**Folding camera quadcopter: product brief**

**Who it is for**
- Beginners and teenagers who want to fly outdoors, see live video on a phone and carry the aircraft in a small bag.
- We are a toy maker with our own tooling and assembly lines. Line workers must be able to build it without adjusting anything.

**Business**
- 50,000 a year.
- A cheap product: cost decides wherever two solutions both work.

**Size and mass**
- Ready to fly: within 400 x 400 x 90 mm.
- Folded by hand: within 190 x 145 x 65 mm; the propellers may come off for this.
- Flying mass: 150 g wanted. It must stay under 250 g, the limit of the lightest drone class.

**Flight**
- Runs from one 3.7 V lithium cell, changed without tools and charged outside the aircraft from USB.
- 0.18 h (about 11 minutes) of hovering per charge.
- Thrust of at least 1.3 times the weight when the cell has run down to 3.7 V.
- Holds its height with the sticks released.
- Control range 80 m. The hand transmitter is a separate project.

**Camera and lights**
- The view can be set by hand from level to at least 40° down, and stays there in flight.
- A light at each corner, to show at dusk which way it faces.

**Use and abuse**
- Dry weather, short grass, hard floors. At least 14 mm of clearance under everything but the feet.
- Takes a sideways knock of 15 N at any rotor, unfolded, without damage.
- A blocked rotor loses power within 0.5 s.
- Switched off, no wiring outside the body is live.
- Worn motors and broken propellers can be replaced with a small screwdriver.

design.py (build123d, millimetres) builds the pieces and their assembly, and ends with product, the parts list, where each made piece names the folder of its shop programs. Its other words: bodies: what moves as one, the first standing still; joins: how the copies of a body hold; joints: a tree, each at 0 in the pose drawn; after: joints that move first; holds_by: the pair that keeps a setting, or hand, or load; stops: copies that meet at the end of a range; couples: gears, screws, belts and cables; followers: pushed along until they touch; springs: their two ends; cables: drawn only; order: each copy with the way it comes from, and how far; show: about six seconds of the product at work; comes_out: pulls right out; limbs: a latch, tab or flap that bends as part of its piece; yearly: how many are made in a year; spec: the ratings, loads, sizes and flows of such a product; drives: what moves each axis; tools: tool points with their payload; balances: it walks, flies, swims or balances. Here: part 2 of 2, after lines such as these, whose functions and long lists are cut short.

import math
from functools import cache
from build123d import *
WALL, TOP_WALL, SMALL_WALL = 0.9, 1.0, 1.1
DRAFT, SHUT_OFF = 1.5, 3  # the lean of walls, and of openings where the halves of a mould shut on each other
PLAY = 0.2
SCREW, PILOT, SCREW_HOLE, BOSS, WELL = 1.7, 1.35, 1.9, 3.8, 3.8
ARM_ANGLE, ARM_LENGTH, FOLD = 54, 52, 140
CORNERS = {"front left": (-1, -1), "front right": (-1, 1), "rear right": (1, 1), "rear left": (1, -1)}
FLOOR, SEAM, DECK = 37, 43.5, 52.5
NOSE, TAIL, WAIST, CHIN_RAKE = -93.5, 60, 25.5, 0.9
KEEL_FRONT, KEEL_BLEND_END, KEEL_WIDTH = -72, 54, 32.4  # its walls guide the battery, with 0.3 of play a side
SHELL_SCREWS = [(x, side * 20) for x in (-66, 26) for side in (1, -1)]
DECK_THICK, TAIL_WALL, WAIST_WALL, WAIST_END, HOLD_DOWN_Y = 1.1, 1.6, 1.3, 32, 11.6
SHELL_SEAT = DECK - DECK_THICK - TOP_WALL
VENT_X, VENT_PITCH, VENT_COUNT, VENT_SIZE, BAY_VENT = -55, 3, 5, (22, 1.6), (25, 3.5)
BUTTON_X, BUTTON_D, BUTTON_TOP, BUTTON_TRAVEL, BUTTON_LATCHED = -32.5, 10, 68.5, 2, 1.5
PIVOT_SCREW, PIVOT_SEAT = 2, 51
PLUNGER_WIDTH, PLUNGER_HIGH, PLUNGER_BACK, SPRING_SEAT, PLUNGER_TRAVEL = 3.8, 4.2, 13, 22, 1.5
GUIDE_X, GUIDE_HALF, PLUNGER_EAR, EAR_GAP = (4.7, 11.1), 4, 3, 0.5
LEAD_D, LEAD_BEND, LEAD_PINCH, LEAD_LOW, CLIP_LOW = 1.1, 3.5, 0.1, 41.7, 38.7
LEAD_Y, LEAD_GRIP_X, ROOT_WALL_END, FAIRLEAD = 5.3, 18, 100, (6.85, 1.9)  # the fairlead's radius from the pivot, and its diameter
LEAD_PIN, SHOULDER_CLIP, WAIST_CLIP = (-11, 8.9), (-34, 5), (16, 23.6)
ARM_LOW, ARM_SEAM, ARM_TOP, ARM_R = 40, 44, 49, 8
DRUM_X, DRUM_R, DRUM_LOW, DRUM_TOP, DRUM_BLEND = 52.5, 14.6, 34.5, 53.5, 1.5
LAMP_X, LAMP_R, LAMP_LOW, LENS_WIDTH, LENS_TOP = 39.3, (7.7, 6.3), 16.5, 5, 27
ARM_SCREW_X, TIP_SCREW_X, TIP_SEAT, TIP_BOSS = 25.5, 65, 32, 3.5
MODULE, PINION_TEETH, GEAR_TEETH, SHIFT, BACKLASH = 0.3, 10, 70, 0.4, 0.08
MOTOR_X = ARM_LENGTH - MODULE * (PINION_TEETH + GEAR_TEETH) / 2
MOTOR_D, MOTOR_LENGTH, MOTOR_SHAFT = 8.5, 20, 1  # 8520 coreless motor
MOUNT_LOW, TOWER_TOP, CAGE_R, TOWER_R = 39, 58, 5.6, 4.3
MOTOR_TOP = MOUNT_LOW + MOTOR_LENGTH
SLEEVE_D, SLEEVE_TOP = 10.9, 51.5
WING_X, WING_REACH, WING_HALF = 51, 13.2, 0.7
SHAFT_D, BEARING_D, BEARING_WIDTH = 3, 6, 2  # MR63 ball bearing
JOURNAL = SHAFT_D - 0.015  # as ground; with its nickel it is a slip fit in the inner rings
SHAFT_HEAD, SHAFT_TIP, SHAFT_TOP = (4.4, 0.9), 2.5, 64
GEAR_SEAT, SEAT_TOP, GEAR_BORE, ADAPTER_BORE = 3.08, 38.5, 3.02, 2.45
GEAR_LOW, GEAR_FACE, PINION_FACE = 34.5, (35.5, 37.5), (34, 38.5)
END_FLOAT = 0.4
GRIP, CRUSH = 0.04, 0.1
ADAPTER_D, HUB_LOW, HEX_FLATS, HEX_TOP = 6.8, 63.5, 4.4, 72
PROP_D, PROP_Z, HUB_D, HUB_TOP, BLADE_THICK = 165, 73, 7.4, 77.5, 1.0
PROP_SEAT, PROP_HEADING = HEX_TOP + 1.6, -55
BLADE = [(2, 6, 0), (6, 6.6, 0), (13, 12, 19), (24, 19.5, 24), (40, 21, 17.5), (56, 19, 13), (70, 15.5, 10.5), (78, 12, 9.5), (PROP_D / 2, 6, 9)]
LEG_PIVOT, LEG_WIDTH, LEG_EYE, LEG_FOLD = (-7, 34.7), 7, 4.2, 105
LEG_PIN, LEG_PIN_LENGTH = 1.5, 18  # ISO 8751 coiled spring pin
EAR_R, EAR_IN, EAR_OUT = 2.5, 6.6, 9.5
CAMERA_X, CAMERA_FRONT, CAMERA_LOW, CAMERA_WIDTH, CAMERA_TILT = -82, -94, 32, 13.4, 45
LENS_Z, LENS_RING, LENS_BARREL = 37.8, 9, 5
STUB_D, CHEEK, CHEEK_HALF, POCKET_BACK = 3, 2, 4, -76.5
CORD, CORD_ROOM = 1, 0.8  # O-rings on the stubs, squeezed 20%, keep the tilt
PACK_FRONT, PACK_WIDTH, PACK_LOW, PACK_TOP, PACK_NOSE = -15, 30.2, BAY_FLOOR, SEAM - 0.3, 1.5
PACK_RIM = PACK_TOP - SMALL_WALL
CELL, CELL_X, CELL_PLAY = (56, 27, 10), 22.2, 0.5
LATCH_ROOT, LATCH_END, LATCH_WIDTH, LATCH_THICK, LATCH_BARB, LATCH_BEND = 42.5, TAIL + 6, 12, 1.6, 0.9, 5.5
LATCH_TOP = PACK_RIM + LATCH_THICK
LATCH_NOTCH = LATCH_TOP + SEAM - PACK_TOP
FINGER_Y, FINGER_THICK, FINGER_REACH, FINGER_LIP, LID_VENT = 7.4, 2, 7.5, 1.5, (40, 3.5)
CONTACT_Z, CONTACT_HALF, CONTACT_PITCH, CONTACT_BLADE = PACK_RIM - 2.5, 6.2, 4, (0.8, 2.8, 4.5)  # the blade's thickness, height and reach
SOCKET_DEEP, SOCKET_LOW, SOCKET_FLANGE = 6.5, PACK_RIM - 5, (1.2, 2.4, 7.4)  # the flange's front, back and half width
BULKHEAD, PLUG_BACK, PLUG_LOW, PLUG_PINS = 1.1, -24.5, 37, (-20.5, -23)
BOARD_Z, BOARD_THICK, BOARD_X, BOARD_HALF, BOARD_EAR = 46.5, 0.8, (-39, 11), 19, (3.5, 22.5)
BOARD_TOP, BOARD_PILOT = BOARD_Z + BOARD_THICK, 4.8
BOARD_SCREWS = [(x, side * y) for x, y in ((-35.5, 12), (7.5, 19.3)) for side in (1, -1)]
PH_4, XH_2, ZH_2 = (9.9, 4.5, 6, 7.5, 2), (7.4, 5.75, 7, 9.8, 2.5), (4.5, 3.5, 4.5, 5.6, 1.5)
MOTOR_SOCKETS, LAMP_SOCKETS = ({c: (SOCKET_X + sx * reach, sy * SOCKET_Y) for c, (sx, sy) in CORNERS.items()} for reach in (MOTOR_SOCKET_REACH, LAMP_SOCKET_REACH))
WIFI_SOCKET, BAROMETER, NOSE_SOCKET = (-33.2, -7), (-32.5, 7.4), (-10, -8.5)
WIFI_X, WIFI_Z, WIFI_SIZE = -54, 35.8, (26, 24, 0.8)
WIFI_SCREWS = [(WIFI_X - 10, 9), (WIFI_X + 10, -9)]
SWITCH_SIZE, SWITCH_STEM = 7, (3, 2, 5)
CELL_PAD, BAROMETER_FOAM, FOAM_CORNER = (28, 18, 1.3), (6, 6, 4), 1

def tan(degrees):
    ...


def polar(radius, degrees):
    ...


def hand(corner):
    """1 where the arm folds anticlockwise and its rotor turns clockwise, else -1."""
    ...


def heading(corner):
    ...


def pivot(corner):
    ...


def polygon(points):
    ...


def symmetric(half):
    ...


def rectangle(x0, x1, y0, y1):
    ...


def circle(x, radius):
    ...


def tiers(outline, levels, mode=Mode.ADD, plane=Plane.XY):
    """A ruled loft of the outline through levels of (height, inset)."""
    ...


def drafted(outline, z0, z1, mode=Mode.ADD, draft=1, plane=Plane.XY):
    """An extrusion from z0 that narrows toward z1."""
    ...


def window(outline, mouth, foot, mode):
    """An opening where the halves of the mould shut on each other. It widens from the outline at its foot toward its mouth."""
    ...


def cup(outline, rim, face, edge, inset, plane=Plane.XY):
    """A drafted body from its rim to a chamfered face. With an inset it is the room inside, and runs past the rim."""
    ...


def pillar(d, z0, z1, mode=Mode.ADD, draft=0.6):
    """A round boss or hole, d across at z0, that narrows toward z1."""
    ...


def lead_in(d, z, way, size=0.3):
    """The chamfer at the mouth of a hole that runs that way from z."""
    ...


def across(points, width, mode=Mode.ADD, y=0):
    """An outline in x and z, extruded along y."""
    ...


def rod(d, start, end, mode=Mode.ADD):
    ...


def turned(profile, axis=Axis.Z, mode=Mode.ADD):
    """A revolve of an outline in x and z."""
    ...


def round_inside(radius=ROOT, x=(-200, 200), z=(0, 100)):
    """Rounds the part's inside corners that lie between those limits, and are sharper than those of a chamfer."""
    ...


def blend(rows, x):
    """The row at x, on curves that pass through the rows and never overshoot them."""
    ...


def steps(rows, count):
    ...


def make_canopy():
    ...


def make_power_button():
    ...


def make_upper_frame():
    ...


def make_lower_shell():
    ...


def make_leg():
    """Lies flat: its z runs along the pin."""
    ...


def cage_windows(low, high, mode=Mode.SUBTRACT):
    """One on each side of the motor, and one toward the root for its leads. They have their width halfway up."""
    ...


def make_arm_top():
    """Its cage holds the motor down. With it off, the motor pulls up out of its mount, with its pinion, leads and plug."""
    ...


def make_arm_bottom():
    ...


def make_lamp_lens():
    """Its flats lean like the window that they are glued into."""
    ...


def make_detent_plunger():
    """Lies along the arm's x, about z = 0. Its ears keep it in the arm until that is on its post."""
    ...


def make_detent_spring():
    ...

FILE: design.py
# Drive
def make_motor_mount():
    """The motor's sleeve is open at both ends, and slotted so that air reaches the can."""
    ceiling, crest = DRUM_TOP - TOP_WALL, (MOTOR_D - CRUSH) / 2
    with BuildPart() as mount:
        with Locations((MOTOR_X, 0)):
            pillar(SLEEVE_D, MOUNT_LOW, SLEEVE_TOP)
        with Locations((ARM_LENGTH, 0)):
            pillar(2 * TOWER_R, MOUNT_LOW, TOWER_TOP)
        drafted(rectangle(MOTOR_X, ARM_LENGTH, -0.9, 0.9), MOUNT_LOW, SLEEVE_TOP, draft=0.6)
        wing = [(-WING_REACH, MOUNT_LOW), (WING_REACH, MOUNT_LOW), (WING_REACH - 0.1, MOUNT_LOW + 2), (6.8, MOUNT_LOW + 5), (6.5, ceiling)]
        wing += [(-y, z) for y, z in wing[:1:-1]]
        add(wing_blade(wing))
        with Locations((MOTOR_X, 0)):
            pillar(MOTOR_D + 0.4, MOUNT_LOW, SLEEVE_TOP, Mode.SUBTRACT)
            with PolarLocations(0, 4, start_angle=45):  # crush ribs that grip the motor
                across([(crest + 0.5, MOUNT_LOW), (crest, MOUNT_LOW), (crest, SLEEVE_TOP), (crest + 0.5, SLEEVE_TOP)], 0.7)
            lead_in(2 * crest, SLEEVE_TOP, -1, 0.5)
        cage_windows(MOUNT_LOW + 4, SLEEVE_TOP)
        with Locations((ARM_LENGTH, 0)):
            pillar(5.5, MOUNT_LOW, TOWER_TOP, Mode.SUBTRACT, 0.8)
            for z, way in ((MOUNT_LOW, 1), (TOWER_TOP, -1)):
                pillar(BEARING_D - GRIP, z, z + way * BEARING_WIDTH, Mode.SUBTRACT, 0)
                lead_in(BEARING_D - GRIP, z, way)
    return mount.part


def wing_blade(outline):
    """The wings that the arm's shells clamp."""
    with BuildPart() as wing:
        drafted(polygon(outline), WING_X - 1, WING_X + 1, draft=0, plane=Plane.YZ)
        drafted(rectangle(WING_X - WING_HALF, WING_X + WING_HALF, -15, 15), MOUNT_LOW, DRUM_TOP, Mode.INTERSECT, 0.55)
    return wing.part


def teeth(count, shift):
    """An involute spur outline, 20 degrees, with a tooth on +x."""
    pitch = MODULE * count / 2
    base, tip, root = pitch * math.cos(math.radians(20)), pitch + MODULE * (0.95 + shift), pitch - MODULE * (1.25 - shift)
    involute = lambda r: math.sqrt((r / base) ** 2 - 1) - math.acos(base / r) if r > base else 0
    thick = MODULE * (math.pi / 2 + 2 * shift * tan(20)) - BACKLASH / 2
    half = lambda r: math.degrees(thick / (2 * pitch) + involute(pitch) - involute(r))
    flank = (root, (root + tip) / 2 + 0.05, tip)
    edges = []
    for k in range(count):
        at = k * 360 / count
        up, down = [polar(r, at - half(r)) for r in flank], [polar(r, at + half(r)) for r in flank[::-1]]
        edges += [Edge.make_three_point_arc(*up), Edge.make_line(up[-1], down[0]), Edge.make_three_point_arc(*down), Edge.make_line(down[-1], polar(root, at + 360 / count - half(root)))]
    return Face(Wire(edges))


def make_pinion():
    # Pushed on the plain motor shaft; once the nylon has relaxed it holds three times the stall torque
    with BuildPart() as pinion:
        with BuildSketch(Plane.XY.offset(PINION_FACE[0])):
            add(teeth(PINION_TEETH, SHIFT))
            Circle((MOTOR_SHAFT - GRIP) / 2, mode=Mode.SUBTRACT)
        extrude(amount=PINION_FACE[1] - PINION_FACE[0])
        lead_in(MOTOR_SHAFT - GRIP, PINION_FACE[1], -1, 0.2)
    return pinion.part


def make_main_gear():
    low, high = GEAR_FACE
    with BuildPart() as gear:
        with BuildSketch(Plane.XY.offset(low)):
            add(teeth(GEAR_TEETH, -SHIFT))
        extrude(amount=high - low)
        pillar(17.6, high, low + WALL, Mode.SUBTRACT, 3)
        with PolarLocations(5.8, 6):
            pillar(4.4, low, high, Mode.SUBTRACT, 0)
        turned([(0, GEAR_LOW), (2.6, GEAR_LOW), (2.7, low), (2.6, MOUNT_LOW - 0.9), (2, MOUNT_LOW - 0.3), (2, MOUNT_LOW), (0, MOUNT_LOW)])
        pillar(GEAR_BORE, GEAR_LOW, MOUNT_LOW, Mode.SUBTRACT, 0)
        lead_in(GEAR_BORE, GEAR_LOW, 1)
    return gear.part


def shaft_relief():
    """Between its journals the shaft is ground down to the size of its tip."""
    low, high = MOUNT_LOW + BEARING_WIDTH + 0.5, TOWER_TOP - BEARING_WIDTH - 0.5
    return [(JOURNAL / 2, low), (SHAFT_TIP / 2, low + 0.7), (SHAFT_TIP / 2, high - 0.7), (JOURNAL / 2, high)]


def shaft_profile(journal=JOURNAL, relief=()):
    head, seat, r, tip, step = SHAFT_HEAD[0] / 2, GEAR_SEAT / 2, journal / 2, SHAFT_TIP / 2, TOWER_TOP + END_FLOAT
    low = GEAR_LOW - SHAFT_HEAD[1]
    return [(0, low), (head - 0.25, low), (head, low + 0.25), (head, GEAR_LOW), (seat, GEAR_LOW), (seat, SEAT_TOP - 0.1), (r, SEAT_TOP), *relief, (r, step - 0.5),
            (tip, step), (tip, SHAFT_TOP - 0.4), (tip - 0.25, SHAFT_TOP), (0, SHAFT_TOP)]


def make_rotor_shaft():
    with BuildPart() as shaft:
        turned(shaft_profile(relief=shaft_relief()))
    return shaft.part


def hexagon(flats):
    return polygon([polar(flats / math.sqrt(3), 30 + 60 * k) for k in range(6)])


def make_propeller_adapter():
    low, r = TOWER_TOP + END_FLOAT, ADAPTER_D / 2
    with BuildPart() as adapter:
        turned([(0, low), (2, low), (2, low + 0.3), (r - 0.3, low + 0.6), (r - 0.1, low + 0.9), (r, HUB_LOW), (0, HUB_LOW)])
        tiers(hexagon(HEX_FLATS), [(HUB_LOW, 0), (HEX_TOP - 0.4, 0.08), (HEX_TOP, 0.48)])
        pillar(ADAPTER_BORE, low, SHAFT_TOP, Mode.SUBTRACT, 0)
        lead_in(ADAPTER_BORE, low, 1)
        pillar(PILOT, HEX_TOP, HEX_TOP - 5.5, Mode.SUBTRACT, 0)
        lead_in(PILOT, HEX_TOP, -1)
    return adapter.part


def camber_line(radius):
    """Trailing edge, middle and leading edge of the anticlockwise blade, as (y, z)."""
    _, chord, angle = blend(BLADE, radius)
    y, z = polar(chord / 2, angle)
    bow = 0.06 * chord * min(angle / 12, 1) + 0.02
    return (-y, PROP_Z - z), (0, PROP_Z + bow), (y, PROP_Z + z)


BLADE_STEPS = 24


def blade_section(radius):
    tail, middle, nose = camber_line(radius)
    thick = BLADE_THICK * (0.9 + 1.3 * (1 - radius / BLADE[-1][0]) ** 3)
    at = lambda point, rise, inward=0: (radius, point[0] + inward, point[1] + rise)
    with BuildLine() as line:
        for way in (1, -1):
            ThreePointArc(at(tail, way * 0.35), at(middle, way * thick / 2), at(nose, way * 0.35))
        for edge in (tail, nose):
            Line(at(edge, 0.35), at(edge, -0.35))
    return line.wire()


@cache
def make_propeller_a():
    """Turns anticlockwise."""
    blade = Solid.make_loft([blade_section(r) for r in steps(BLADE, BLADE_STEPS)])
    with BuildPart() as propeller:
        tiers(circle(0, HUB_D / 2), [(HUB_LOW, 0.15), (PROP_Z, 0), (HUB_TOP - 0.6, 0.1), (HUB_TOP, 0.7)])
        with PolarLocations(0, 2):
            add(blade)
        tiers(hexagon(HEX_FLATS + 0.1), [(HUB_LOW, -0.3), (HUB_LOW + 0.3, 0), (HEX_TOP + 0.1, 0.08)], Mode.SUBTRACT)
        pillar(WELL, HUB_TOP, PROP_SEAT, Mode.SUBTRACT)
        pillar(SCREW_HOLE, HUB_LOW, HUB_TOP, Mode.SUBTRACT, 0)
    return propeller.part


def make_propeller_b():
    """Turns clockwise."""
    with BuildPart() as propeller:
        add(make_propeller_a())
        mirror(about=Plane.XZ, mode=Mode.REPLACE)
    return propeller.part


# Camera: its shells are drawn with z along the tilt axis, x as in the aircraft and y up
CAMERA_SIDE = [(CAMERA_FRONT, CAMERA_LOW), (-85.5, CAMERA_LOW), (-78.5, 40), (-78.5, 45.5), (-80, 47), (-85, 47), (-89.5, SEAM), (CAMERA_FRONT, SEAM)]
MODULE_X, MODULE_SIZE = CAMERA_FRONT + 5.5, 8


@cache
def camera_skin(inset=0):
    with BuildPart() as skin:
        cup(polygon(CAMERA_SIDE), 0, CAMERA_WIDTH / 2, 0.7, inset)
    return skin.part


@cache
def make_camera_shell_left():
    with BuildPart() as shell:
        add(camera_skin())
        add(camera_skin(SMALL_WALL), mode=Mode.SUBTRACT)
        with Locations((CAMERA_X, SEAM)):
            pillar(STUB_D, CAMERA_WIDTH / 2 - 0.5, CAMERA_WIDTH / 2 + PLAY + CHEEK, draft=0)
        drafted(rectangle(MODULE_X - 3.3, MODULE_X + 3.3, LENS_Z - 2, LENS_Z + 2), CAMERA_WIDTH / 2 - 0.5, MODULE_SIZE / 2 - 1)  # cradle for the module
        drafted(rectangle(MODULE_X - 2, MODULE_X + 2, LENS_Z - 3, LENS_Z + 3), 0, MODULE_SIZE / 2, Mode.SUBTRACT, 0)
        camera_openings()
    return shell.part


def camera_openings(mode=Mode.SUBTRACT):
    rod(LENS_RING + 0.1, (CAMERA_FRONT - 1, LENS_Z, 0), (CAMERA_FRONT + 1.3, LENS_Z, 0), mode)
    drafted(rectangle(-80.5, -77.5, SEAM - 1.8, SEAM + 1.2), -1, 3.2, mode, SHUT_OFF)


def make_camera_shell_right():
    with BuildPart() as shell:
        add(make_camera_shell_left())
        mirror(about=Plane.XY, mode=Mode.REPLACE)
    return shell.part


def make_lens_ring():
    """Along z, from its back."""
    r, bore = LENS_RING / 2, LENS_BARREL / 2 + 0.05
    with BuildPart() as ring:
        turned([(bore, 0), (r, 0), (r, 1.4), (r - 0.6, 2), (bore + 0.6, 2), (bore, 1.4)])
    return ring.part


# Battery pack
PACK_PLAN = [(PACK_FRONT, PACK_WIDTH / 2 - PACK_NOSE), (PACK_FRONT + 2 * PACK_NOSE, PACK_WIDTH / 2), (TAIL, PACK_WIDTH / 2)]
PACK = symmetric(PACK_PLAN)


@cache
def pack_skin(inset=0):
    with BuildPart() as skin:
        cup(PACK, PACK_RIM, PACK_LOW, 1, inset)
    return skin.part


def pack_notches(mode=Mode.SUBTRACT):
    for x0, x1, half, low in ((PACK_FRONT - 1, PACK_FRONT + SOCKET_DEEP, CONTACT_HALF + 0.1, SOCKET_LOW), (TAIL - 2, TAIL + 1, LATCH_WIDTH / 2 + 0.4, PACK_RIM - 2.2)):
        window(rectangle(x0, x1, -half, half), PACK_RIM + 1, low, mode)


def pack_room():
    """Round in every corner. The wall behind the grips is doubled."""
    outline = symmetric([*PACK_PLAN[:-1], (TAIL - WALL, PACK_WIDTH / 2)])
    with BuildPart() as room:
        drafted(lambda inset: outline(WALL + inset), PACK_RIM, PACK_LOW + WALL, draft=DRAFT)
        fillet(room.edges() - room.edges().group_by(Axis.Z)[-1], 0.8)
    return room.part


def make_battery_case():
    floor, cell_front, cell_back = PACK_LOW + 0.5, CELL_X - CELL[0] / 2 - CELL_PLAY, CELL_X + CELL[0] / 2 + CELL_PLAY
    front, back, half = PACK_FRONT + SOCKET_FLANGE[0] - 0.1, PACK_FRONT + SOCKET_FLANGE[1] + 0.1, SOCKET_FLANGE[2] + 0.15
    with BuildPart() as case:
        add(pack_skin())
        add(pack_room(), mode=Mode.SUBTRACT)
        for side in (1, -1):
            # Finger grip with a lip, stop for the cell, and the post that holds the socket's flange
            drafted(rectangle(TAIL - 0.8, TAIL + FINGER_REACH, side * FINGER_Y, side * (FINGER_Y + FINGER_THICK)), PACK_RIM, PACK_LOW + 2, draft=0.6)
            drafted(rectangle(TAIL + FINGER_REACH - 1.4, TAIL + FINGER_REACH, side * FINGER_Y, side * (FINGER_Y + FINGER_THICK + FINGER_LIP)), PACK_RIM, PACK_LOW + 2, draft=0.6)
            drafted(rectangle(PACK_FRONT + 0.7, cell_front, side * 10.2, side * 11.4), floor + 0.3, PACK_LOW + 4)
            drafted(rectangle(PACK_FRONT + 0.7, back + 1.1, side * (CONTACT_HALF - 0.2), side * (half + 1.1)), floor + 0.3, PACK_RIM - 1, draft=0.5)
        drafted(rectangle(PACK_FRONT + 0.7, PACK_FRONT + SOCKET_DEEP - 1, -0.55, 0.55), floor + 0.3, SOCKET_LOW + 1, draft=0.6)  # the socket's seat
        drafted(rectangle(cell_back, cell_back + 1, -8, 8), floor, PACK_LOW + 6, draft=0.6)
        round_inside()
        pack_notches()
        drafted(rectangle(front, back, -half, half), PACK_RIM, SOCKET_LOW, Mode.SUBTRACT, 0.5)
        add(latch_rest(cell_back + 0.4))
        round_inside(x=(cell_back + 0.9, LATCH_END), z=(PACK_LOW, PACK_RIM - 2.3))
    return case.part


def latch_rest(front):
    """The rib on which the tongue lands, inside and outside the wall, so that a thumb can't overbend it or, unless the cell has swollen, press it on the cell."""
    bent, wall = lambda x: (x, PACK_RIM - (x - LATCH_ROOT) * tan(LATCH_BEND) - 0.02), TAIL - 0.6
    with BuildPart() as rest:
        drafted(rectangle(front, wall, -0.65, 0.65), PACK_LOW + 0.8, PACK_RIM, draft=0.6)
        drafted(rectangle(wall - 0.2, LATCH_END, -0.65, 0.65), PACK_RIM, PACK_LOW, draft=0.6)
        across([(front, PACK_LOW), (TAIL - 1.2, PACK_LOW + 0.8), (LATCH_END, PACK_LOW + 6), bent(LATCH_END), bent(front + 4), (front, PACK_LOW + 6)], 2, Mode.INTERSECT)
    return rest.part


def make_battery_lid():
    """The lid keeps the socket in its slots."""
    catch, half = TAIL - TAIL_WALL - PLAY, LATCH_WIDTH / 2
    with BuildPart() as lid:
        tiers(PACK, [(PACK_RIM, 0), (PACK_TOP - 0.3, 0.02), (PACK_TOP, 0.32)])
        drafted(rectangle(LATCH_ROOT, LATCH_END, -half, half), PACK_RIM, LATCH_TOP, draft=0)
        across([(LATCH_ROOT - 14, PACK_TOP), (LATCH_ROOT, PACK_TOP), (LATCH_ROOT, LATCH_TOP), (LATCH_ROOT - 8, LATCH_TOP)], LATCH_WIDTH)  # stiffens the tongue's root
        for side in (1, -1):
            drafted(rectangle(LATCH_ROOT, TAIL + 1, side * half, side * (half + 1)), PACK_RIM, PACK_TOP, Mode.SUBTRACT, 0)
            drafted(rectangle(PACK_FRONT + 5, TAIL - 4, side * (PACK_WIDTH / 2 - 2.1), side * (PACK_WIDTH / 2 - 1.15)), PACK_RIM, PACK_RIM - 1, draft=2)
        with BuildSketch(Plane.XY.offset(PACK_RIM)):  # cooling slots
            with Locations((CELL_X - 15, 0)), GridLocations(1, 2 * VENT_PITCH, 1, VENT_COUNT - 1):
                SlotOverall(*LID_VENT)
        extrude(amount=SMALL_WALL, mode=Mode.SUBTRACT)
        barb = LATCH_NOTCH + LATCH_BARB
        across([(catch - 4, LATCH_TOP), (catch, LATCH_TOP), (catch, barb), (catch - 0.6, barb)], LATCH_WIDTH - 1)
        across([(LATCH_END - 3, LATCH_TOP), (LATCH_END - 0.1, LATCH_TOP), (LATCH_END - 0.4, barb), (LATCH_END - 1.8, barb)], LATCH_WIDTH - 1)  # thumb ridge
    return lid.part


def foam(size):
    with BuildPart() as pad:
        with BuildSketch():
            RectangleRounded(*size[:2], FOAM_CORNER)
        extrude(amount=size[2])
    return pad.part


def make_cell_pad():
    return foam(CELL_PAD)


def make_barometer_foam():
    return foam(BAROMETER_FOAM)


BOARD_OUTLINE = [(BOARD_X[0], BOARD_HALF), (BOARD_EAR[0] - 2, BOARD_HALF), BOARD_EAR, (BOARD_X[1], BOARD_EAR[1])]


def make_flight_board():
    with BuildPart() as board:
        with BuildSketch():
            add(Face(symmetric(BOARD_OUTLINE)(0)))
            with Locations(*BOARD_SCREWS):
                Circle(SCREW_HOLE / 2, mode=Mode.SUBTRACT)
        extrude(amount=BOARD_THICK, dir=(0, 0, 1))
    return board.part


# Bought parts
def block(x0, x1, y0, y1, z0, z1, mode=Mode.ADD):
    add(Solid.make_box(x1 - x0, y1 - y0, z1 - z0, Plane((x0, y0, z0))), mode=mode)


def make_screw(d, length):
    head, high = 1.9 * d, 0.83 * d
    with BuildPart() as screw:
        turned([(0, -length), (0.1 * d, -length), (d / 2, 0.8 * d - length), (d / 2, 0), (head / 2 - 0.015, 0), (head / 2 - 0.015, 0.58 * high), (0.34 * head, high), (0, high)])
        with PolarLocations(0, 2, angular_range=180):
            across([(-0.5 * d, high), (0, 0.25 * high), (0.5 * d, high)], 0.22 * d, Mode.SUBTRACT)
    return screw.part


def make_motor():
    with BuildPart() as motor:
        r = MOTOR_D / 2
        turned([(MOTOR_SHAFT / 2 + 0.02, 0), (r - 0.3, 0), (r, 0.3), (r, MOTOR_LENGTH - 0.3), (r - 0.3, MOTOR_LENGTH), (0, MOTOR_LENGTH), (0, MOTOR_LENGTH - 2), (MOTOR_SHAFT / 2 + 0.02, MOTOR_LENGTH - 2)])
    return motor.part


def make_motor_shaft():
    with BuildPart() as shaft:
        pillar(MOTOR_SHAFT, PINION_FACE[0] - MOUNT_LOW, MOTOR_LENGTH - 2.1, draft=0)
    return shaft.part


def make_bearing_ring(bore, outside):
    with BuildPart() as ring:
        pillar(outside, 0, BEARING_WIDTH, draft=0)
        pillar(bore, 0, BEARING_WIDTH, Mode.SUBTRACT, 0)
    return ring.part


def make_led():
    with BuildPart() as led:
        pillar(3.8, 0, 1, draft=0)
        pillar(3, 1, 3.7, draft=0)
        with Locations((0, 0, 3.7)):
            Sphere(1.5)
        for x in (-1.25, 1.25):
            block(x - 0.25, x + 0.25, -0.25, 0.25, -4, 0)
    return led.part


def make_leg_pin():
    with BuildPart() as pin:
        r = (LEG_PIN + GRIP) / 2
        turned([(r - 0.2, 0), (r - 0.1, 0), (r, 0.5), (r, LEG_PIN_LENGTH - 0.5), (r - 0.1, LEG_PIN_LENGTH), (r - 0.2, LEG_PIN_LENGTH)])
    return pin.part


def make_friction_ring():
    with BuildPart() as ring:
        Torus((STUB_D + CORD) / 2, CORD / 2)
    return ring.part


def make_camera_module():
    """Looks along -x from its origin."""
    half = MODULE_SIZE / 2
    with BuildPart() as module:
        block(-2, 2, -half, half, -half, half)
        rod(LENS_BARREL, (-2, 0, 0), (CAMERA_FRONT - MODULE_X - 0.4, 0, 0))
        rod(2.4, (CAMERA_FRONT - MODULE_X - 1, 0, 0), (CAMERA_FRONT - MODULE_X, 0, 0), Mode.SUBTRACT)
    return module.part


def make_nose_lamp():
    with BuildPart() as lamp:
        block(0, 0.8, -1, 1, -0.6, 0.6)
    return lamp.part


def make_wifi_module():
    length, width, thick = WIFI_SIZE
    with BuildPart() as module:
        block(-length / 2, length / 2, -width / 2, width / 2, 0, thick)
        block(-6, 6, -6, 6, thick, thick + 2)  # shield over the radio
        block(-12.5, -8.5, -4, 4, thick, thick + 1.5)  # ribbon socket
        with Locations((*NOSE_SOCKET, thick)):
            add(make_socket(ZH_2))
        with Locations(*[(x - WIFI_X, y) for x, y in WIFI_SCREWS]):
            pillar(SCREW_HOLE, 0, thick, Mode.SUBTRACT, 0)
    return module.part


def make_cell():
    with BuildPart() as cell:
        Box(*CELL, align=(Align.CENTER, Align.CENTER, Align.MIN))
        fillet(cell.edges().filter_by(Axis.X), 2)
    return cell.part


def make_battery_socket():
    """Flanged, with a funnel at each of its three slots. Its origin is at the pack's nose."""
    (thick, high, reach), (front, back, half) = CONTACT_BLADE, SOCKET_FLANGE
    with BuildPart() as socket:
        block(0.1, SOCKET_DEEP, -CONTACT_HALF, CONTACT_HALF, SOCKET_LOW, PACK_RIM)
        block(front, back, -half, half, SOCKET_LOW, PACK_RIM)
        for y in (-CONTACT_PITCH, 0, CONTACT_PITCH):
            slot = rectangle(y - thick / 2, y + thick / 2, CONTACT_Z - high / 2 - 0.3, CONTACT_Z + high / 2 + 0.3)
            tiers(slot, [(0.1, -0.6), (0.9, 0), (reach + 1, 0)], Mode.SUBTRACT, Plane.YZ)
    return socket.part


def make_battery_plug():
    """Hangs under the flight board on its five pins. Its origin is at the pack's nose."""
    (thick, high, reach), front = CONTACT_BLADE, -BULKHEAD - 0.1
    with BuildPart() as plug:
        tiers(rectangle(PLUG_BACK - PACK_FRONT, front, -CONTACT_HALF, CONTACT_HALF), [(PLUG_LOW, 0.3), (PLUG_LOW + 0.3, 0), (BOARD_Z, 0)])
        for y in (-CONTACT_PITCH, 0, CONTACT_PITCH):
            blade = rectangle(y - thick / 2, y + thick / 2, CONTACT_Z - high / 2, CONTACT_Z + high / 2)
            tiers(blade, [(front, 0), (reach - 0.8, 0), (reach, 0.25)], plane=Plane.YZ)
    return plug.part


def make_socket(kind):
    """An upright JST socket, keyed by the slot in its front."""
    x, y, high = kind[0] / 2, kind[1] / 2, kind[2]
    with BuildPart() as socket:
        block(-x, x, -y, y, 0, high)
        block(0.5 - x, x - 0.5, 0.5 - y, y - 0.5, 1.5, high, Mode.SUBTRACT)
        block(-x / 2, x / 2, -y, 0.5 - y, 2.5, high, Mode.SUBTRACT)
    return socket.part


def make_plug(kind):
    x, y, high, top = kind[0] / 2, kind[1] / 2, kind[2], kind[3]
    with BuildPart() as plug:
        block(0.5 - x, x - 0.5, 0.5 - y - GRIP / 2, y - 0.5 + GRIP / 2, 1.5, high)
        block(-x, x, -y, y, high, top)
        block(0.1 - x / 2, x / 2 - 0.1, -y, 0.5 - y, 2.6, high)
    return plug.part


def make_power_switch():
    half, (x, y, _) = SWITCH_SIZE / 2, SWITCH_STEM
    with BuildPart() as switch:
        block(-half, half, -half, half, 0, SWITCH_SIZE)
        block(-x / 2 - 0.05, x / 2 + 0.05, -y / 2 - 0.05, y / 2 + 0.05, 2, SWITCH_SIZE, Mode.SUBTRACT)
    return switch.part


def make_switch_stem():
    x, y, high = SWITCH_STEM
    with BuildPart() as stem:
        block(-x / 2, x / 2, -y / 2, y / 2, 2 + BUTTON_TRAVEL, SWITCH_SIZE + high)
    return stem.part


# Places. The aircraft stands with its nose to -y
STANCE = 90


def on_body(x=0, y=0, z=0):
    return Rot(Z=STANCE) * Pos(x, y, z)


def on_arms(x=0, z=0, turn=Rot(), corners=CORNERS):
    return [on_body() * pivot(c) * Pos(x, 0, z) * turn for c in corners]


def on_rotors(corners=CORNERS):
    return [Location(spot(c, ARM_LENGTH, 0, 0), (0, 0, STANCE + PROP_HEADING)) for c in corners]


def point(x, y, z):
    """A point or direction of the body, as it stands."""
    return [round(v, 3) for v in on_body(x, y, z).position]


def spot(corner, x, y, z):
    """A point of an arm or shoulder, as it stands."""
    return point(*(pivot(corner) * Pos(x, y, z)).position)


def way(corner, x, y, z):
    return [round(v, 5) for v in (Rot(Z=STANCE + heading(corner)) * Pos(Vector(x, y, z).normalized())).position]


UPSIDE_DOWN, OUTWARD = Rot(X=180), Rot(Y=90)
CLOCKWISE, ANTICLOCKWISE = [c for c in CORNERS if hand(c) > 0], [c for c in CORNERS if hand(c) < 0]
MOTOR_PLACES, LAMP_PLACES = ([on_body(x, y, BOARD_TOP) * Rot(Z=180 * (CORNERS[c][0] > 0)) for c, (x, y) in sockets.items()] for sockets in (MOTOR_SOCKETS, LAMP_SOCKETS))
NOSE_PLUG = (WIFI_X + NOSE_SOCKET[0], NOSE_SOCKET[1], WIFI_Z + WIFI_SIZE[2])
LEG_PINS = [on_body() * pivot(c) * Pos(LEG_PIVOT[0], hand(c) * EAR_OUT, LEG_PIVOT[1]) * Rot(X=90 * hand(c)) for c in CORNERS]
BEARINGS = on_arms(ARM_LENGTH, MOUNT_LOW) + on_arms(ARM_LENGTH, TOWER_TOP - BEARING_WIDTH)
RING_BACK, NOSE_LAMP_Z, CELL_LOW = CAMERA_FRONT + 1.6, LENS_Z + 3.3, PACK_LOW + WALL

if __name__ == "__main__":
    arm_top, arm_bottom, mount, lens, led = make_arm_top(), make_arm_bottom(), make_motor_mount(), make_lamp_lens(), make_led()
    motor, motor_shaft, pinion, gear, shaft, adapter = make_motor(), make_motor_shaft(), make_pinion(), make_main_gear(), make_rotor_shaft(), make_propeller_adapter()
    inner, outer = make_bearing_ring(SHAFT_D, 4), make_bearing_ring(4.1, BEARING_D)
    plunger, spring, leg, pin = make_detent_plunger(), make_detent_spring(), make_leg(), make_leg_pin()
    motor_socket, motor_plug, lamp_socket, lamp_plug = make_socket(XH_2), make_plug(XH_2), make_socket(ZH_2), make_plug(ZH_2)
    screw = {length: make_screw(SCREW, length) for length in (5, 6, 16)}
    pivot_screw, propeller_a, propeller_b, friction_ring = make_screw(PIVOT_SCREW, 6), make_propeller_a(), make_propeller_b(), make_friction_ring()
    assembly = Compound(children=[
        on_body() * make_lower_shell(),  # Lower shell-1
        on_body() * make_upper_frame(),  # Upper frame-1
        on_body() * make_canopy(),  # Canopy-1
        *[on_body(x, y, SHELL_SEAT) * UPSIDE_DOWN * screw[6] for x, y in SHELL_SCREWS],  # Shell screw
        *[place * pivot_screw for place in on_arms(0, PIVOT_SEAT)],  # Pivot screw
        *[place * leg for place in on_arms(turn=Rot(X=90))],  # Leg
        *[place * pin for place in LEG_PINS],  # Leg pin
        *[place * arm_bottom for place in on_arms()],  # Arm bottom
        *[place * arm_top for place in on_arms()],  # Arm top
        *[place * screw[5] for place in on_arms(ARM_SCREW_X, ARM_LOW + 2, UPSIDE_DOWN)],  # Arm screw
        *[place * screw[16] for place in on_arms(TIP_SCREW_X, TIP_SEAT, UPSIDE_DOWN)],  # Pod screw
        *[place * plunger for place in on_arms(0, ARM_SEAM)],  # Detent plunger
        *[place * spring for place in on_arms(PLUNGER_BACK, ARM_SEAM, OUTWARD)],  # Detent spring
        *[place * lens for place in on_arms(LAMP_X)],  # Lamp lens
        *[place * led for place in on_arms(LAMP_X, LENS_TOP + 1, UPSIDE_DOWN)],  # Arm lamp
        *[place * mount for place in on_arms()],  # Motor mount
        *[place * motor for place in on_arms(MOTOR_X, MOUNT_LOW)],  # Motor
        *[place * motor_shaft for place in on_arms(MOTOR_X, MOUNT_LOW)],  # Motor shaft
        *[place * pinion for place in on_arms(MOTOR_X)],  # Pinion

        *[place * gear for place in on_arms(ARM_LENGTH, 0, Rot(Z=180 / GEAR_TEETH))],  # Main gear
        *[place * outer for place in BEARINGS],  # Bearing outer ring
        *[place * inner for place in BEARINGS],  # Bearing inner ring
        *[place * shaft for place in on_rotors()],  # Rotor shaft
        *[place * adapter for place in on_rotors()],  # Propeller adapter
        *[place * propeller_a for place in on_rotors(ANTICLOCKWISE)],  # Propeller A
        *[place * propeller_b for place in on_rotors(CLOCKWISE)],  # Propeller B
        *[place * Pos(Z=PROP_SEAT) * screw[6] for place in on_rotors()],  # Propeller screw
        on_body() * Rot(X=90) * make_camera_shell_left(),  # Camera shell left-1
        on_body() * Rot(X=90) * make_camera_shell_right(),  # Camera shell right-1
        *[on_body(CAMERA_X, side * (CAMERA_WIDTH + CORD_ROOM) / 2, SEAM) * Rot(X=90) * friction_ring for side in (-1, 1)],  # Friction ring
        on_body(MODULE_X, 0, LENS_Z) * make_camera_module(),  # Camera module-1
        on_body(RING_BACK, 0, LENS_Z) * Rot(Y=-90) * make_lens_ring(),  # Lens ring-1
        on_body(RING_BACK, 0, NOSE_LAMP_Z) * make_nose_lamp(),  # Nose lamp-1
        on_body(WIFI_X, 0, WIFI_Z) * make_wifi_module(),  # WiFi module-1
        on_body(z=BOARD_Z) * make_flight_board(),  # Flight board-1
        *[on_body(x, y, BOARD_TOP) * screw[5] for x, y in BOARD_SCREWS],  # Board screw
        *[on_body(x, y, WIFI_Z + WIFI_SIZE[2]) * screw[5] for x, y in WIFI_SCREWS],  # Board screw
        on_body(*WIFI_SOCKET, BOARD_TOP) * make_socket(PH_4),  # Lead socket-1
        on_body(*WIFI_SOCKET, BOARD_TOP) * make_plug(PH_4),  # Lead plug-1
        *[place * motor_socket for place in MOTOR_PLACES],  # Motor socket
        *[place * motor_plug for place in MOTOR_PLACES],  # Motor plug
        *[place * lamp_socket for place in LAMP_PLACES],  # Lamp socket
        *[place * lamp_plug for place in [*LAMP_PLACES, on_body(*NOSE_PLUG)]],  # Lamp plug
        on_body(*BAROMETER, BOARD_TOP) * make_barometer_foam(),  # Barometer foam-1
        on_body(BUTTON_X, 0, BOARD_TOP) * make_power_switch(),  # Power switch-1
        on_body(BUTTON_X, 0, BOARD_TOP) * make_switch_stem(),  # Switch stem-1
        on_body(BUTTON_X, 0, 0) * make_power_button(),  # Power button-1
        on_body(PACK_FRONT) * make_battery_plug(),  # Battery plug-1
        on_body(PACK_FRONT) * make_battery_socket(),  # Battery socket-1
        on_body() * make_battery_case(),  # Battery case-1
        on_body() * make_battery_lid(),  # Battery lid-1
        on_body(CELL_X, 0, CELL_LOW) * make_cell(),  # Cell-1
        on_body(CELL_X, 0, CELL_LOW + CELL[2]) * make_cell_pad(),  # Cell pad-1
    ])


# The product
NUMBERED = list(enumerate(CORNERS, 1))
UP, DOWN, AFT, LEFT, RIGHT = [0, 0, 1], [0, 0, -1], point(1, 0, 0), point(0, -1, 0), point(0, 1, 0)
RATIO, SPIN = GEAR_TEETH / PINION_TEETH, 1440


def propeller(corner):
    kind, corners = ("B", CLOCKWISE) if hand(corner) > 0 else ("A", ANTICLOCKWISE)
    return f"Propeller {kind}-{corners.index(corner) + 1}"


def copies(name, count=4):
    return [f"{name}-{k + 1}" for k in range(count)]


def made(name, material, finish):
    return {name: {"folder": name.lower().replace(" ", "_"), "material": material, "finish": finish}}


def bought(name, what, finish, grams, **more):
    return {name: {"bought": what, "finish": finish, "grams": grams, **more}}


def put(names, side=None, travel=30):
    step = {"put": [names] if isinstance(names, str) else names}
    return {**step, "from": side, "travel": travel} if side else step


def corner_bodies(k, c):
    return {f"{c} arm": [f"{name}-{k}" for name in ("Arm bottom", "Arm top", "Arm screw", "Pod screw", "Detent spring", "Lamp lens", "Arm lamp", "Motor mount", "Motor", "Bearing outer ring")] + [f"Bearing outer ring-{k + 4}"],
            f"{c} rotor": [f"{name}-{k}" for name in ("Rotor shaft", "Main gear", "Propeller adapter", "Propeller screw", "Bearing inner ring")] + [f"Bearing inner ring-{k + 4}", propeller(c)],
            f"{c} motor": [f"Motor shaft-{k}", f"Pinion-{k}"], f"{c} plunger": [f"Detent plunger-{k}"], f"{c} leg": [f"Leg-{k}"]}


def corner_joins(k, c):
    pairs = [("Motor", "Motor mount", "press"), ("Pinion", "Motor shaft", "press"), ("Main gear", "Rotor shaft", "press"), ("Propeller adapter", "Rotor shaft", "press"),
             ("Lamp lens", "Arm bottom", "glue"), ("Arm lamp", "Lamp lens", "glue")]
    # The shaft slides in the inner rings: in flight the gear's hub bears on the lower one, and at rest the adapter on the upper
    rings = [[f"Bearing outer ring-{n}", f"Motor mount-{k}", "press"] for n in (k, k + 4)]
    return [[f"{a}-{k}", f"{b}-{k}", how] for a, b, how in pairs] + rings + [[f"Leg pin-{k}", "Lower shell-1", "press"]]


def corner_joints(k, c):
    return [{"name": f"{c} fold", "type": "hinge", "on": "frame", "moves": f"{c} arm", "at": spot(c, 0, 0, ARM_SEAM), "axis": [0, 0, hand(c)], "range": [0, FOLD], "holds_by": [f"Detent plunger-{k}", "Lower shell-1"]},
            {"name": f"{c} detent", "type": "slide", "on": f"{c} arm", "moves": f"{c} plunger", "at": spot(c, PLUNGER_BACK, 0, ARM_SEAM), "axis": way(c, 1, 0, 0), "range": [0, PLUNGER_TRAVEL]},
            {"name": f"{c} rotor", "type": "hinge", "on": f"{c} arm", "moves": f"{c} rotor", "at": spot(c, ARM_LENGTH, 0, MOUNT_LOW), "axis": [0, 0, -hand(c)]},
            {"name": f"{c} motor", "type": "hinge", "on": f"{c} arm", "moves": f"{c} motor", "at": spot(c, MOTOR_X, 0, MOUNT_LOW), "axis": [0, 0, -hand(c)]},
            {"name": f"{c} leg", "type": "hinge", "on": "frame", "moves": f"{c} leg", "at": spot(c, LEG_PIVOT[0], 0, LEG_PIVOT[1]), "axis": way(c, 0, 1, 0), "range": [0, LEG_FOLD],
             "holds_by": [f"Leg pin-{k}", f"Leg-{k}"], "lifted": True}]


def arm_steps(k, c):
    """The shaft slides through the lower bearing. A sleeve then presses the upper bearing home over it, by the outer ring."""
    bearing = lambda n: [f"Bearing outer ring-{n}", f"Bearing inner ring-{n}"]
    return [{"group": f"motor {k}", "steps": [put([f"Motor-{k}", f"Motor shaft-{k}"]), put(f"Pinion-{k}", DOWN, 8)]},
            {"group": f"shaft {k}", "steps": [put(f"Rotor shaft-{k}"), put(f"Main gear-{k}", UP, 35)]},
            {"group": f"drive {k}", "steps": [put(f"Motor mount-{k}"), put(bearing(k), DOWN, 8), put(f"@shaft {k}", DOWN, 35), put(bearing(k + 4), UP, 12), put(f"Propeller adapter-{k}", UP, 12)]},
            {"group": f"lamp {k}", "steps": [put(f"Lamp lens-{k}"), put(f"Arm lamp-{k}", UP, 10)]},
            {"group": f"detent {k}", "steps": [put(f"Detent plunger-{k}"), put(f"Detent spring-{k}", way(c, 1, 0, 0), 15)]},
            {"group": f"arm {k}", "steps": [put(f"Arm bottom-{k}"), put(f"@lamp {k}", DOWN, 20), put(f"@drive {k}", UP, 20), put(f"@motor {k}", UP, 40), put(f"@detent {k}", UP, 10),
                                            put(f"Arm top-{k}", UP, 35), put([f"Arm screw-{k}", f"Pod screw-{k}"], DOWN)]}]


def via(body, at, along):
    return [body, point(*at), point(*along)]


def into_plug(x, y, top, toward, bend=LEAD_BEND):
    """A lead that comes along toward, in plan, arches down into the pole at x, y."""
    dx, dy = polar(1, math.degrees(math.atan2(toward[1], toward[0])))
    return [via("frame", [x - dx * bend, y - dy * bend, top + bend], [dx, dy, 0]), via("frame", [x, y, top], DOWN)]


def arm_lead(c, n):
    """Leads 0 and 1 feed the lamp, 2 and 3 the motor. They lie one above another on the side away from the waist, clipped in the arm and in the shoulder.
    Between the clips they make a loop with 14 mm to spare; folding takes 12 of it, and it springs back. The rear leads go on outside the screw well, clear of the battery."""
    (sx, sy), side, z, low = CORNERS[c], -hand(c), LEAD_LOW + LEAD_D * (n + 0.5), CLIP_LOW + LEAD_D * (n + 0.5)
    at = lambda body, x, y, z, *run: [body, spot(c, x, side * y, z), way(c, run[0], side * run[1], run[2])]
    arm = f"{c} arm"
    if n < 2:
        x, y, lead = (35.3, 4.1, 1.25) if n == 0 else (34.1, 2.2, -1.25)
        start = [at(arm, LAMP_X + lead, 0.25, LENS_TOP + 3.5, 0, 1, 0), at(arm, x, y, MOUNT_LOW - 3, 0, 0, 1), at(arm, x, y, MOUNT_LOW + 1.2, 0, 0, 1), at(arm, x - 3, y + 0.8, z + 0.4, -1, 0.2, 0)]
    else:
        y = 0.6 if n == 2 else -0.6
        start = [at(arm, MOTOR_X - MOTOR_D / 2, y, MOTOR_TOP - 0.8, -1, 0, 0), at(arm, 32.5, y, MOTOR_TOP - 4.2, 0, 0, -1), at(arm, 33, y, z + 3.8, 0, 0, -1), at(arm, 30.3, y + 2.4, z, -1, 0.9, 0)]
    along = [at(arm, ARM_SCREW_X - 1, LEAD_Y, z, -1, 0, 0), at(arm, GUIDE_X[0], LEAD_Y, z, -1, 0, 0), at(arm, -1, 4.9, z, -1, 0, 0)]
    slack = [at("frame", LEAD_PIN[0], LEAD_PIN[1] - 1.4, z - 0.5, -1, 0, 0), at("frame", -22, -7, (z + low) / 2, -1, 0, -0.1), at("frame", SHOULDER_CLIP[0] + 1, SHOULDER_CLIP[1], low, -1, 0, 0),
             at("frame", SHOULDER_CLIP[0] - 1, SHOULDER_CLIP[1], low, -1, 0, 0)]
    (x, y), kind = (LAMP_SOCKETS[c], ZH_2) if n < 2 else (MOTOR_SOCKETS[c], XH_2)
    pole, top = x + sx * (0.5 - n % 2) * kind[4], BOARD_TOP + kind[3]
    if sx < 0:
        body = [via("frame", [-43 - 0.8 * n, sy * (16.5 + 0.6 * n), low + 8], [0.25, -sy * 0.1, 1]), *into_plug(pole, y, top, (1, -sy * 0.1), LEAD_BEND + n % 2)]
    else:
        rise, out = pole - (2.2 if n < 2 else LEAD_BEND + 1), BOARD_HALF + 1.6
        body = [via("frame", [41, sy * 19.3, low], [-1, 0, 0]), *[via("frame", [x, sy * WAIST_CLIP[1], low], [-1, 0, 0]) for x in (28, WAIST_CLIP[0] - 2, rise + 9)],
                via("frame", [rise, sy * out, BOARD_TOP + 1], UP), via("frame", [rise, sy * out, top], UP), *into_plug(pole, y, top, (pole - rise, y - sy * out))]
    colour = ("yellow", "blue", *(("red", "blue") if c in CLOCKWISE else ("white", "black")))[n]
    return {"d": LEAD_D, "finish": f"{colour} plastic", "through": start + along + slack + body}


def wifi_lead(n):
    x, y, top = WIFI_X + WIFI_SIZE[0] / 2 - 1.5 - 1.1 * n, WIFI_SOCKET[1] + 3, WIFI_Z + WIFI_SIZE[2]
    plug = into_plug(WIFI_SOCKET[0] + (n - 1.5) * PH_4[4], WIFI_SOCKET[1], BOARD_TOP + PH_4[3], (1, 0), 2.6 + 0.9 * n)
    return {"d": 0.7, "finish": ("red", "black", "yellow", "white")[n] + " plastic", "through": [via("frame", [x, y, top], UP), via("frame", [x, WIFI_SOCKET[1], BOARD_TOP + 4], UP), *plug]}


def cell_lead(side, d, colour):
    """From the cell's protection board to a tail of the pack's socket."""
    ends = (CELL_X - CELL[0] / 2, PACK_FRONT + SOCKET_DEEP)
    return {"d": d, "finish": f"{colour} plastic", "through": [via("battery", [x, side * CONTACT_PITCH, SOCKET_LOW + 1.2], [-1, 0, 0]) for x in ends]}


def nose_lamp_lead(side):
    x, y, z = NOSE_PLUG
    return {"d": 0.5, "finish": "red plastic" if side > 0 else "black plastic", "through": [
        via("camera", [RING_BACK + 0.4, side, NOSE_LAMP_Z], [0, side, 0]), via("camera", [MODULE_X - 1.8, side * 4.75, NOSE_LAMP_Z], [1, 0, 0]), via("camera", [MODULE_X + 2.3, side * 4.75, NOSE_LAMP_Z], [1, 0, 0]),
        via("camera", [CAMERA_X + 1, side * 2.5, SEAM], [1, 0, 0]), via("frame", [KEEL_FRONT - 2, side * 2.5, SEAM + 1], [1, -0.3, 0.2]),
        *into_plug(x + side * ZH_2[4] / 2, y, z + ZH_2[3], (1, -1), 2.5)]}


def show():
    every = lambda joint, value, corners=CORNERS: {f"{c} {joint}": value for c in corners}
    turned_to = lambda angle, folded: {f"{c} rotor": SPIN + FOLD * (c in folded) + hand(c) * (PROP_HEADING - angle) for c in CORNERS}
    return [{"move": {"power": BUTTON_TRAVEL}, "seconds": 0.3}, {"move": {"power": BUTTON_LATCHED}, "light": True, "seconds": 0.2},
            {"move": {**every("rotor", SPIN), **every("leg", LEG_FOLD), "camera tilt": CAMERA_TILT}, "seconds": 2.5, "steady": True},
            {"move": {**every("leg", 0), "camera tilt": 0, "power": BUTTON_TRAVEL}, "seconds": 0.8}, {"move": {"power": 0}, "light": False, "seconds": 0.2},
            {"move": {**every("fold", FOLD, ANTICLOCKWISE), **turned_to(-45, ANTICLOCKWISE)}, "seconds": 1.1},
            {"move": {**every("fold", FOLD, CLOCKWISE), **turned_to(-50, CORNERS)}, "seconds": 1.1}]


SOCKETS = ["Lead socket-1", *copies("Motor socket"), *copies("Lamp socket")]
PLUGS = ["Lead plug-1", *copies("Motor plug"), *copies("Lamp plug", 5)]
BLACK, WHITE = "#1b1a1a plastic", "#e8e8ea plastic"
MOTOR, BEARING, SWITCH = "coreless brushed motor 8520, 3.7 V 9 W, 16000 rpm/V, 0.35 ohm, 1 mm shaft", "ball bearing MR63 3x6x2", "latching push switch 7x7, two poles, 30 V 0.5 A"
product = {
    "name": "Folding camera quadcopter",
    "yearly": 50000,
    "balances": True,
    "pieces": {
        **{name: entry for piece in ("Lower shell", "Upper frame", "Canopy", "Power button", "Arm bottom", "Arm top", "Camera shell left", "Camera shell right", "Battery case", "Battery lid")
           for name, entry in made(piece, "ABS", BLACK).items()},
        **made("Motor mount", "PA6-GF30", BLACK), **made("Leg", "PA6", BLACK), **made("Propeller A", "PP", BLACK), **made("Propeller B", "PP", BLACK),
        **made("Pinion", "PA6", WHITE), **made("Main gear", "acetal (POM)", WHITE), **made("Propeller adapter", "acetal (POM)", WHITE), **made("Detent plunger", "acetal (POM)", WHITE),
        **made("Lamp lens", "PC", "#16161a plastic"), **made("Lens ring", "PC", "#d8281e plastic"),
        **made("Rotor shaft", "cold-heading steel C10C", "nickel"), **made("Detent spring", "spring steel", "steel"),
        **made("Cell pad", "foam", "dark grey foam"), **made("Barometer foam", "foam", "dark grey foam"), **made("Flight board", "FR4", "green plastic"),
        "Shell screw": {"bought": "TAPPING 1.7x6"}, "Propeller screw": {"bought": "TAPPING 1.7x6"}, "Arm screw": {"bought": "TAPPING 1.7x5"}, "Board screw": {"bought": "TAPPING 1.7x5"},
        "Pod screw": {"bought": "TAPPING 1.7x16"}, "Pivot screw": {"bought": "TAPPING 2x6"}, "Friction ring": {"bought": "ORING 3x1"}, "Arm lamp": {"bought": "LED 3"},
        **bought("Leg pin", "coiled spring pin ISO 8751 1.5x18, light duty", "steel", 0.11),
        **bought("Motor", MOTOR, "nickel", 4.7), **bought("Motor shaft", MOTOR, "steel", 0.14),
        **bought("Bearing outer ring", BEARING, "steel", 0.14), **bought("Bearing inner ring", BEARING, "steel", 0.07),
        **bought("Power switch", SWITCH, "black plastic", 0.45), **bought("Switch stem", SWITCH, "white plastic", 0.05),
        **bought("Camera module", "camera module 2 MP, 8x8, with ribbon", "black plastic", 0.5), **bought("Nose lamp", "red LED 0805 on leads, 2 V 10 mA", "red plastic", 0.02),
        **bought("WiFi module", "WiFi video module 2.4 GHz with printed antenna, 3.7 V 0.9 W", "blue plastic", 2),
        **bought("Lead socket", "JST PH socket B4B-PH-K, 2 A", "white plastic", 0.2), **bought("Lead plug", "JST PH plug PHR-4, 2 A", "white plastic", 0.15),
        **bought("Motor socket", "JST XH socket B2B-XH-A, 3 A", "white plastic", 0.2), **bought("Motor plug", "JST XH plug XHP-2, 3 A", "white plastic", 0.2),
        **bought("Lamp socket", "JST ZH socket B2B-ZR, 1 A", "white plastic", 0.06), **bought("Lamp plug", "JST ZH plug ZHR-2, 1 A", "white plastic", 0.04),
        **bought("Battery plug", "three-blade battery plug, right angle, for a board, 4 mm pitch, 15 A", "black plastic", 1.4),
        **bought("Battery socket", "three-slot battery socket, flanged, 4 mm pitch, 15 A", "black plastic", 0.7),
        **bought("Cell", "lithium polymer cell 102753, 3.7 V 1080 mAh 20C, with protection circuit and thermistor on a third lead", "aluminium", 24.6),
    },
    "bodies": {
        "frame": ["Lower shell-1"],
        **{name: members for k, c in NUMBERED for name, members in corner_bodies(k, c).items()},
        "camera": ["Camera shell left-1", "Camera shell right-1", "Camera module-1", "Lens ring-1", "Nose lamp-1", *copies("Friction ring", 2)],
        "button": ["Power button-1", "Switch stem-1"],
        "battery": ["Battery case-1", "Battery lid-1", "Battery socket-1", "Cell-1", "Cell pad-1"],
    },
    "joins": [
        *[join for k, c in NUMBERED for join in corner_joins(k, c)],
        # The plugs hold by their own friction lock, and pull out by hand
        *[[plug, socket, "press"] for plug, socket in zip(PLUGS, [*SOCKETS, "WiFi module-1"])],
        *[[part, "Flight board-1", "solder"] for part in (*SOCKETS, "Battery plug-1", "Power switch-1")],
        ["Power button-1", "Switch stem-1", "press"], ["Barometer foam-1", "Flight board-1", "glue"],
        ["Camera shell left-1", "Camera shell right-1", "glue"], ["Lens ring-1", "Camera shell left-1", "glue"], ["Nose lamp-1", "Lens ring-1", "glue"],
        ["Battery lid-1", "Battery case-1", "weld"], ["Cell pad-1", "Cell-1", "glue"],
    ],
    "joints": [
        *[joint for k, c in NUMBERED for joint in corner_joints(k, c)],
        {"name": "camera tilt", "type": "hinge", "on": "frame", "moves": "camera", "at": point(CAMERA_X, 0, SEAM), "axis": LEFT, "range": [0, CAMERA_TILT], "holds_by": ["Friction ring-1", "Upper frame-1"]},
        {"name": "power", "type": "slide", "on": "frame", "moves": "button", "at": point(BUTTON_X, 0, BUTTON_TOP), "axis": DOWN, "range": [0, BUTTON_TRAVEL], "holds_by": ["Switch stem-1", "Power switch-1"]},
        {"name": "battery", "type": "slide", "on": "frame", "moves": "battery", "at": point(CELL_X, 0, CONTACT_Z), "axis": AFT, "range": [0, TAIL - PACK_FRONT], "comes_out": True,
         "after": {"battery latch": LATCH_BEND}, "holds_by": ["Battery lid-1", "Upper frame-1"]},
    ],
    # The latch's catch is square, so a pull on the pack can't cam it open; a finger frees it at 0.9 of its 1.2 mm
    "limbs": [{"name": "battery latch", "of": "Battery lid-1", "box": [[LATCH_ROOT, -LATCH_WIDTH / 2 - 0.5, PACK_RIM - 0.5], [LATCH_END + 1, LATCH_WIDTH / 2 + 0.5, LATCH_TOP + 2]],
               "at": point(LATCH_ROOT, 0, PACK_RIM + LATCH_THICK / 2), "axis": RIGHT, "range": [0, LATCH_BEND]}],
    "stops": [
        *[{"joint": f"{c} fold", "at": at, "between": pair} for k, c in NUMBERED for at in (0, FOLD) for pair in ([f"Arm top-{k}", "Upper frame-1"], [f"Arm bottom-{k}", "Lower shell-1"])],
        *[{"joint": f"{c} leg", "at": at, "between": [f"Leg-{k}", "Lower shell-1"]} for k, c in NUMBERED for at in (0, LEG_FOLD)],
        *[{"joint": "camera tilt", "at": at, "between": ["Camera shell left-1", other]} for at, other in ((0, "Upper frame-1"), (CAMERA_TILT, "Lower shell-1"))],
    ],
    "couples": [{"follows": f"{c} motor", "drive": f"{c} rotor", "ratio": -RATIO, "between": [f"Pinion-{k}", f"Main gear-{k}"]} for k, c in NUMBERED],
    "followers": [{"joint": f"{c} detent", "between": [f"Detent plunger-{k}", "Lower shell-1"], "toward": -1} for k, c in NUMBERED],
    "springs": [{"copy": f"Detent spring-{k}", "from": [f"{c} plunger", spot(c, PLUNGER_BACK, 0, ARM_SEAM)], "to": [f"{c} arm", spot(c, SPRING_SEAT, 0, ARM_SEAM)]} for k, c in NUMBERED],
    # Each motor gives 0.6 mN m an ampere over its idle 0.2 A. At 2.4 A, through 7:1 at 90%, that is 8.3 mN m at 4,500 rpm, and 0.63 N of thrust.
    # With 0.1 ohm in each arm and 0.066 in the supply, a cell that has run down to 3.7 V still gives that: 2.5 N in all, 1.5 times the weight; a full one gives 3.0 N, 1.7 times.
    # It hovers at 3,700 rpm on 5.0 A from the cell. The peak is what the board's 3 A limit allows. A hexagon drives each propeller; its screw only holds it down.
    "drives": [{"joint": f"{c} rotor", "by": [f"Motor-{k}", f"Motor shaft-{k}"], "rated": 0.0083, "peak": 0.0105, "speed": 27000, "brake": False} for k, c in NUMBERED],
    "tools": [{"on": "Camera module-1", "at": point(CAMERA_FRONT, 0, LENS_Z), "payload_kg": 0}],
    # VBAT: cell, 3.7 V, good for 21 A; 10 A at rated thrust and 12.4 A at most. AWG 20 leads to the pack's socket, and the 15 A blades of J6 under the flight board.
    #   The middle blade takes the cell's thermistor to the controller. The pack is charged outside, at that socket, by a bought USB lead with its own charger, which is left out.
    # VMOT: VBAT through transistor Q6, good for 35 A, which conducts only while the power switch is on. With it off, all leads in the arms are dead.
    #   Motors: 2.4 A each, 3 A at most, from VMOT by J1 to J4 (3 A) and AWG 24 leads, through Q1 to Q4 (5 A) and a shunt each.
    #   The controller reads each shunt through its amplifier in every pulse, and holds each motor to 3 A. A rotor that stays blocked for 0.2 s stops all four.
    # VSW: VBAT through the power switch, 3.7 V, 0.35 A; the motors' current does not pass it.
    #   Arm lamps: 8 mA each, the front pair through Q5 and the rear pair, which blinks, through Q7, by J7 to J10 and AWG 26 leads. WiFi module: 0.25 A and a serial pair, by J5.
    #   Camera module: by its ribbon from the WiFi module. Nose lamp: by two AWG 32 leads and a plug from the WiFi module.
    # +3V0: regulator U5 from VSW, 3.0 V, 40 mA, for controller U1, inertial sensor U2, barometer U3, radio U4 and amplifiers U6 to U9, all on the board.
    "cables": [
        *[arm_lead(c, n) for c in CORNERS for n in range(4)], *[wifi_lead(n) for n in range(4)],
        cell_lead(1, 1.8, "red"), cell_lead(0, 0.7, "white"), cell_lead(-1, 1.8, "black"), nose_lamp_lead(1), nose_lamp_lead(-1),
        {"d": 0.3, "finish": "orange plastic", "through": [via("camera", [MODULE_X + 2, 0, LENS_Z + 2], [1, 0, 0]), via("camera", [CAMERA_X + 2, 0, SEAM - 0.5], [1, 0, 0.1]),
                                                            via("frame", [KEEL_FRONT, 0, SEAM - 1], [1, 0, -0.8]), via("frame", [WIFI_X - 12.5, 0, WIFI_Z + 1.6], [1, 0, 0])]},
    ],
    "order": [
        *[step for k, c in NUMBERED for step in arm_steps(k, c)],
        {"group": "eye", "steps": [put("Lens ring-1"), put("Nose lamp-1", AFT, 5), put("Camera module-1", AFT, 10)]},
        {"group": "camera", "steps": [put("Camera shell left-1"), put("@eye", RIGHT, 15), put("Camera shell right-1", RIGHT, 15),
                                      put("Friction ring-1", LEFT, 5), put("Friction ring-2", RIGHT, 5)]},
        {"group": "board", "steps": [put("Flight board-1"), put(SOCKETS, UP, 10), put("Battery plug-1", DOWN, 10), put(["Power switch-1", "Switch stem-1"], UP, 10), put("Barometer foam-1", UP, 10)]},
        {"group": "pack", "steps": [put("Battery case-1"), put("Battery socket-1", UP, 15), put("Cell-1", UP, 15), put("Cell pad-1", UP, 10), put("Battery lid-1", UP, 10)]},
        put("Lower shell-1"), put(copies("Leg"), DOWN, 10), *[put(f"Leg pin-{k}", way(c, 0, hand(c), 0), 20) for k, c in NUMBERED],
        put("WiFi module-1", UP), put(copies("Board screw", 6)[4:], UP), put("@camera", UP),
        *[put(f"@arm {k}", UP, 40) for k, c in NUMBERED],
        put("@board", UP), put(copies("Board screw"), UP), put(PLUGS, UP, 15),
        put("Upper frame-1", UP), put(copies("Pivot screw"), UP), put("Power button-1", UP, 15), put("Canopy-1", UP), put(copies("Shell screw"), DOWN),
        put("@pack", AFT, 85), put([propeller(c) for c in CORNERS], UP, 20), put(copies("Propeller screw"), UP, 15),
    ],
    "show": show(),
    "spec": {"grams": 150, "volts": 3.7, "watts": 16, "run_hours": 0.18},
}
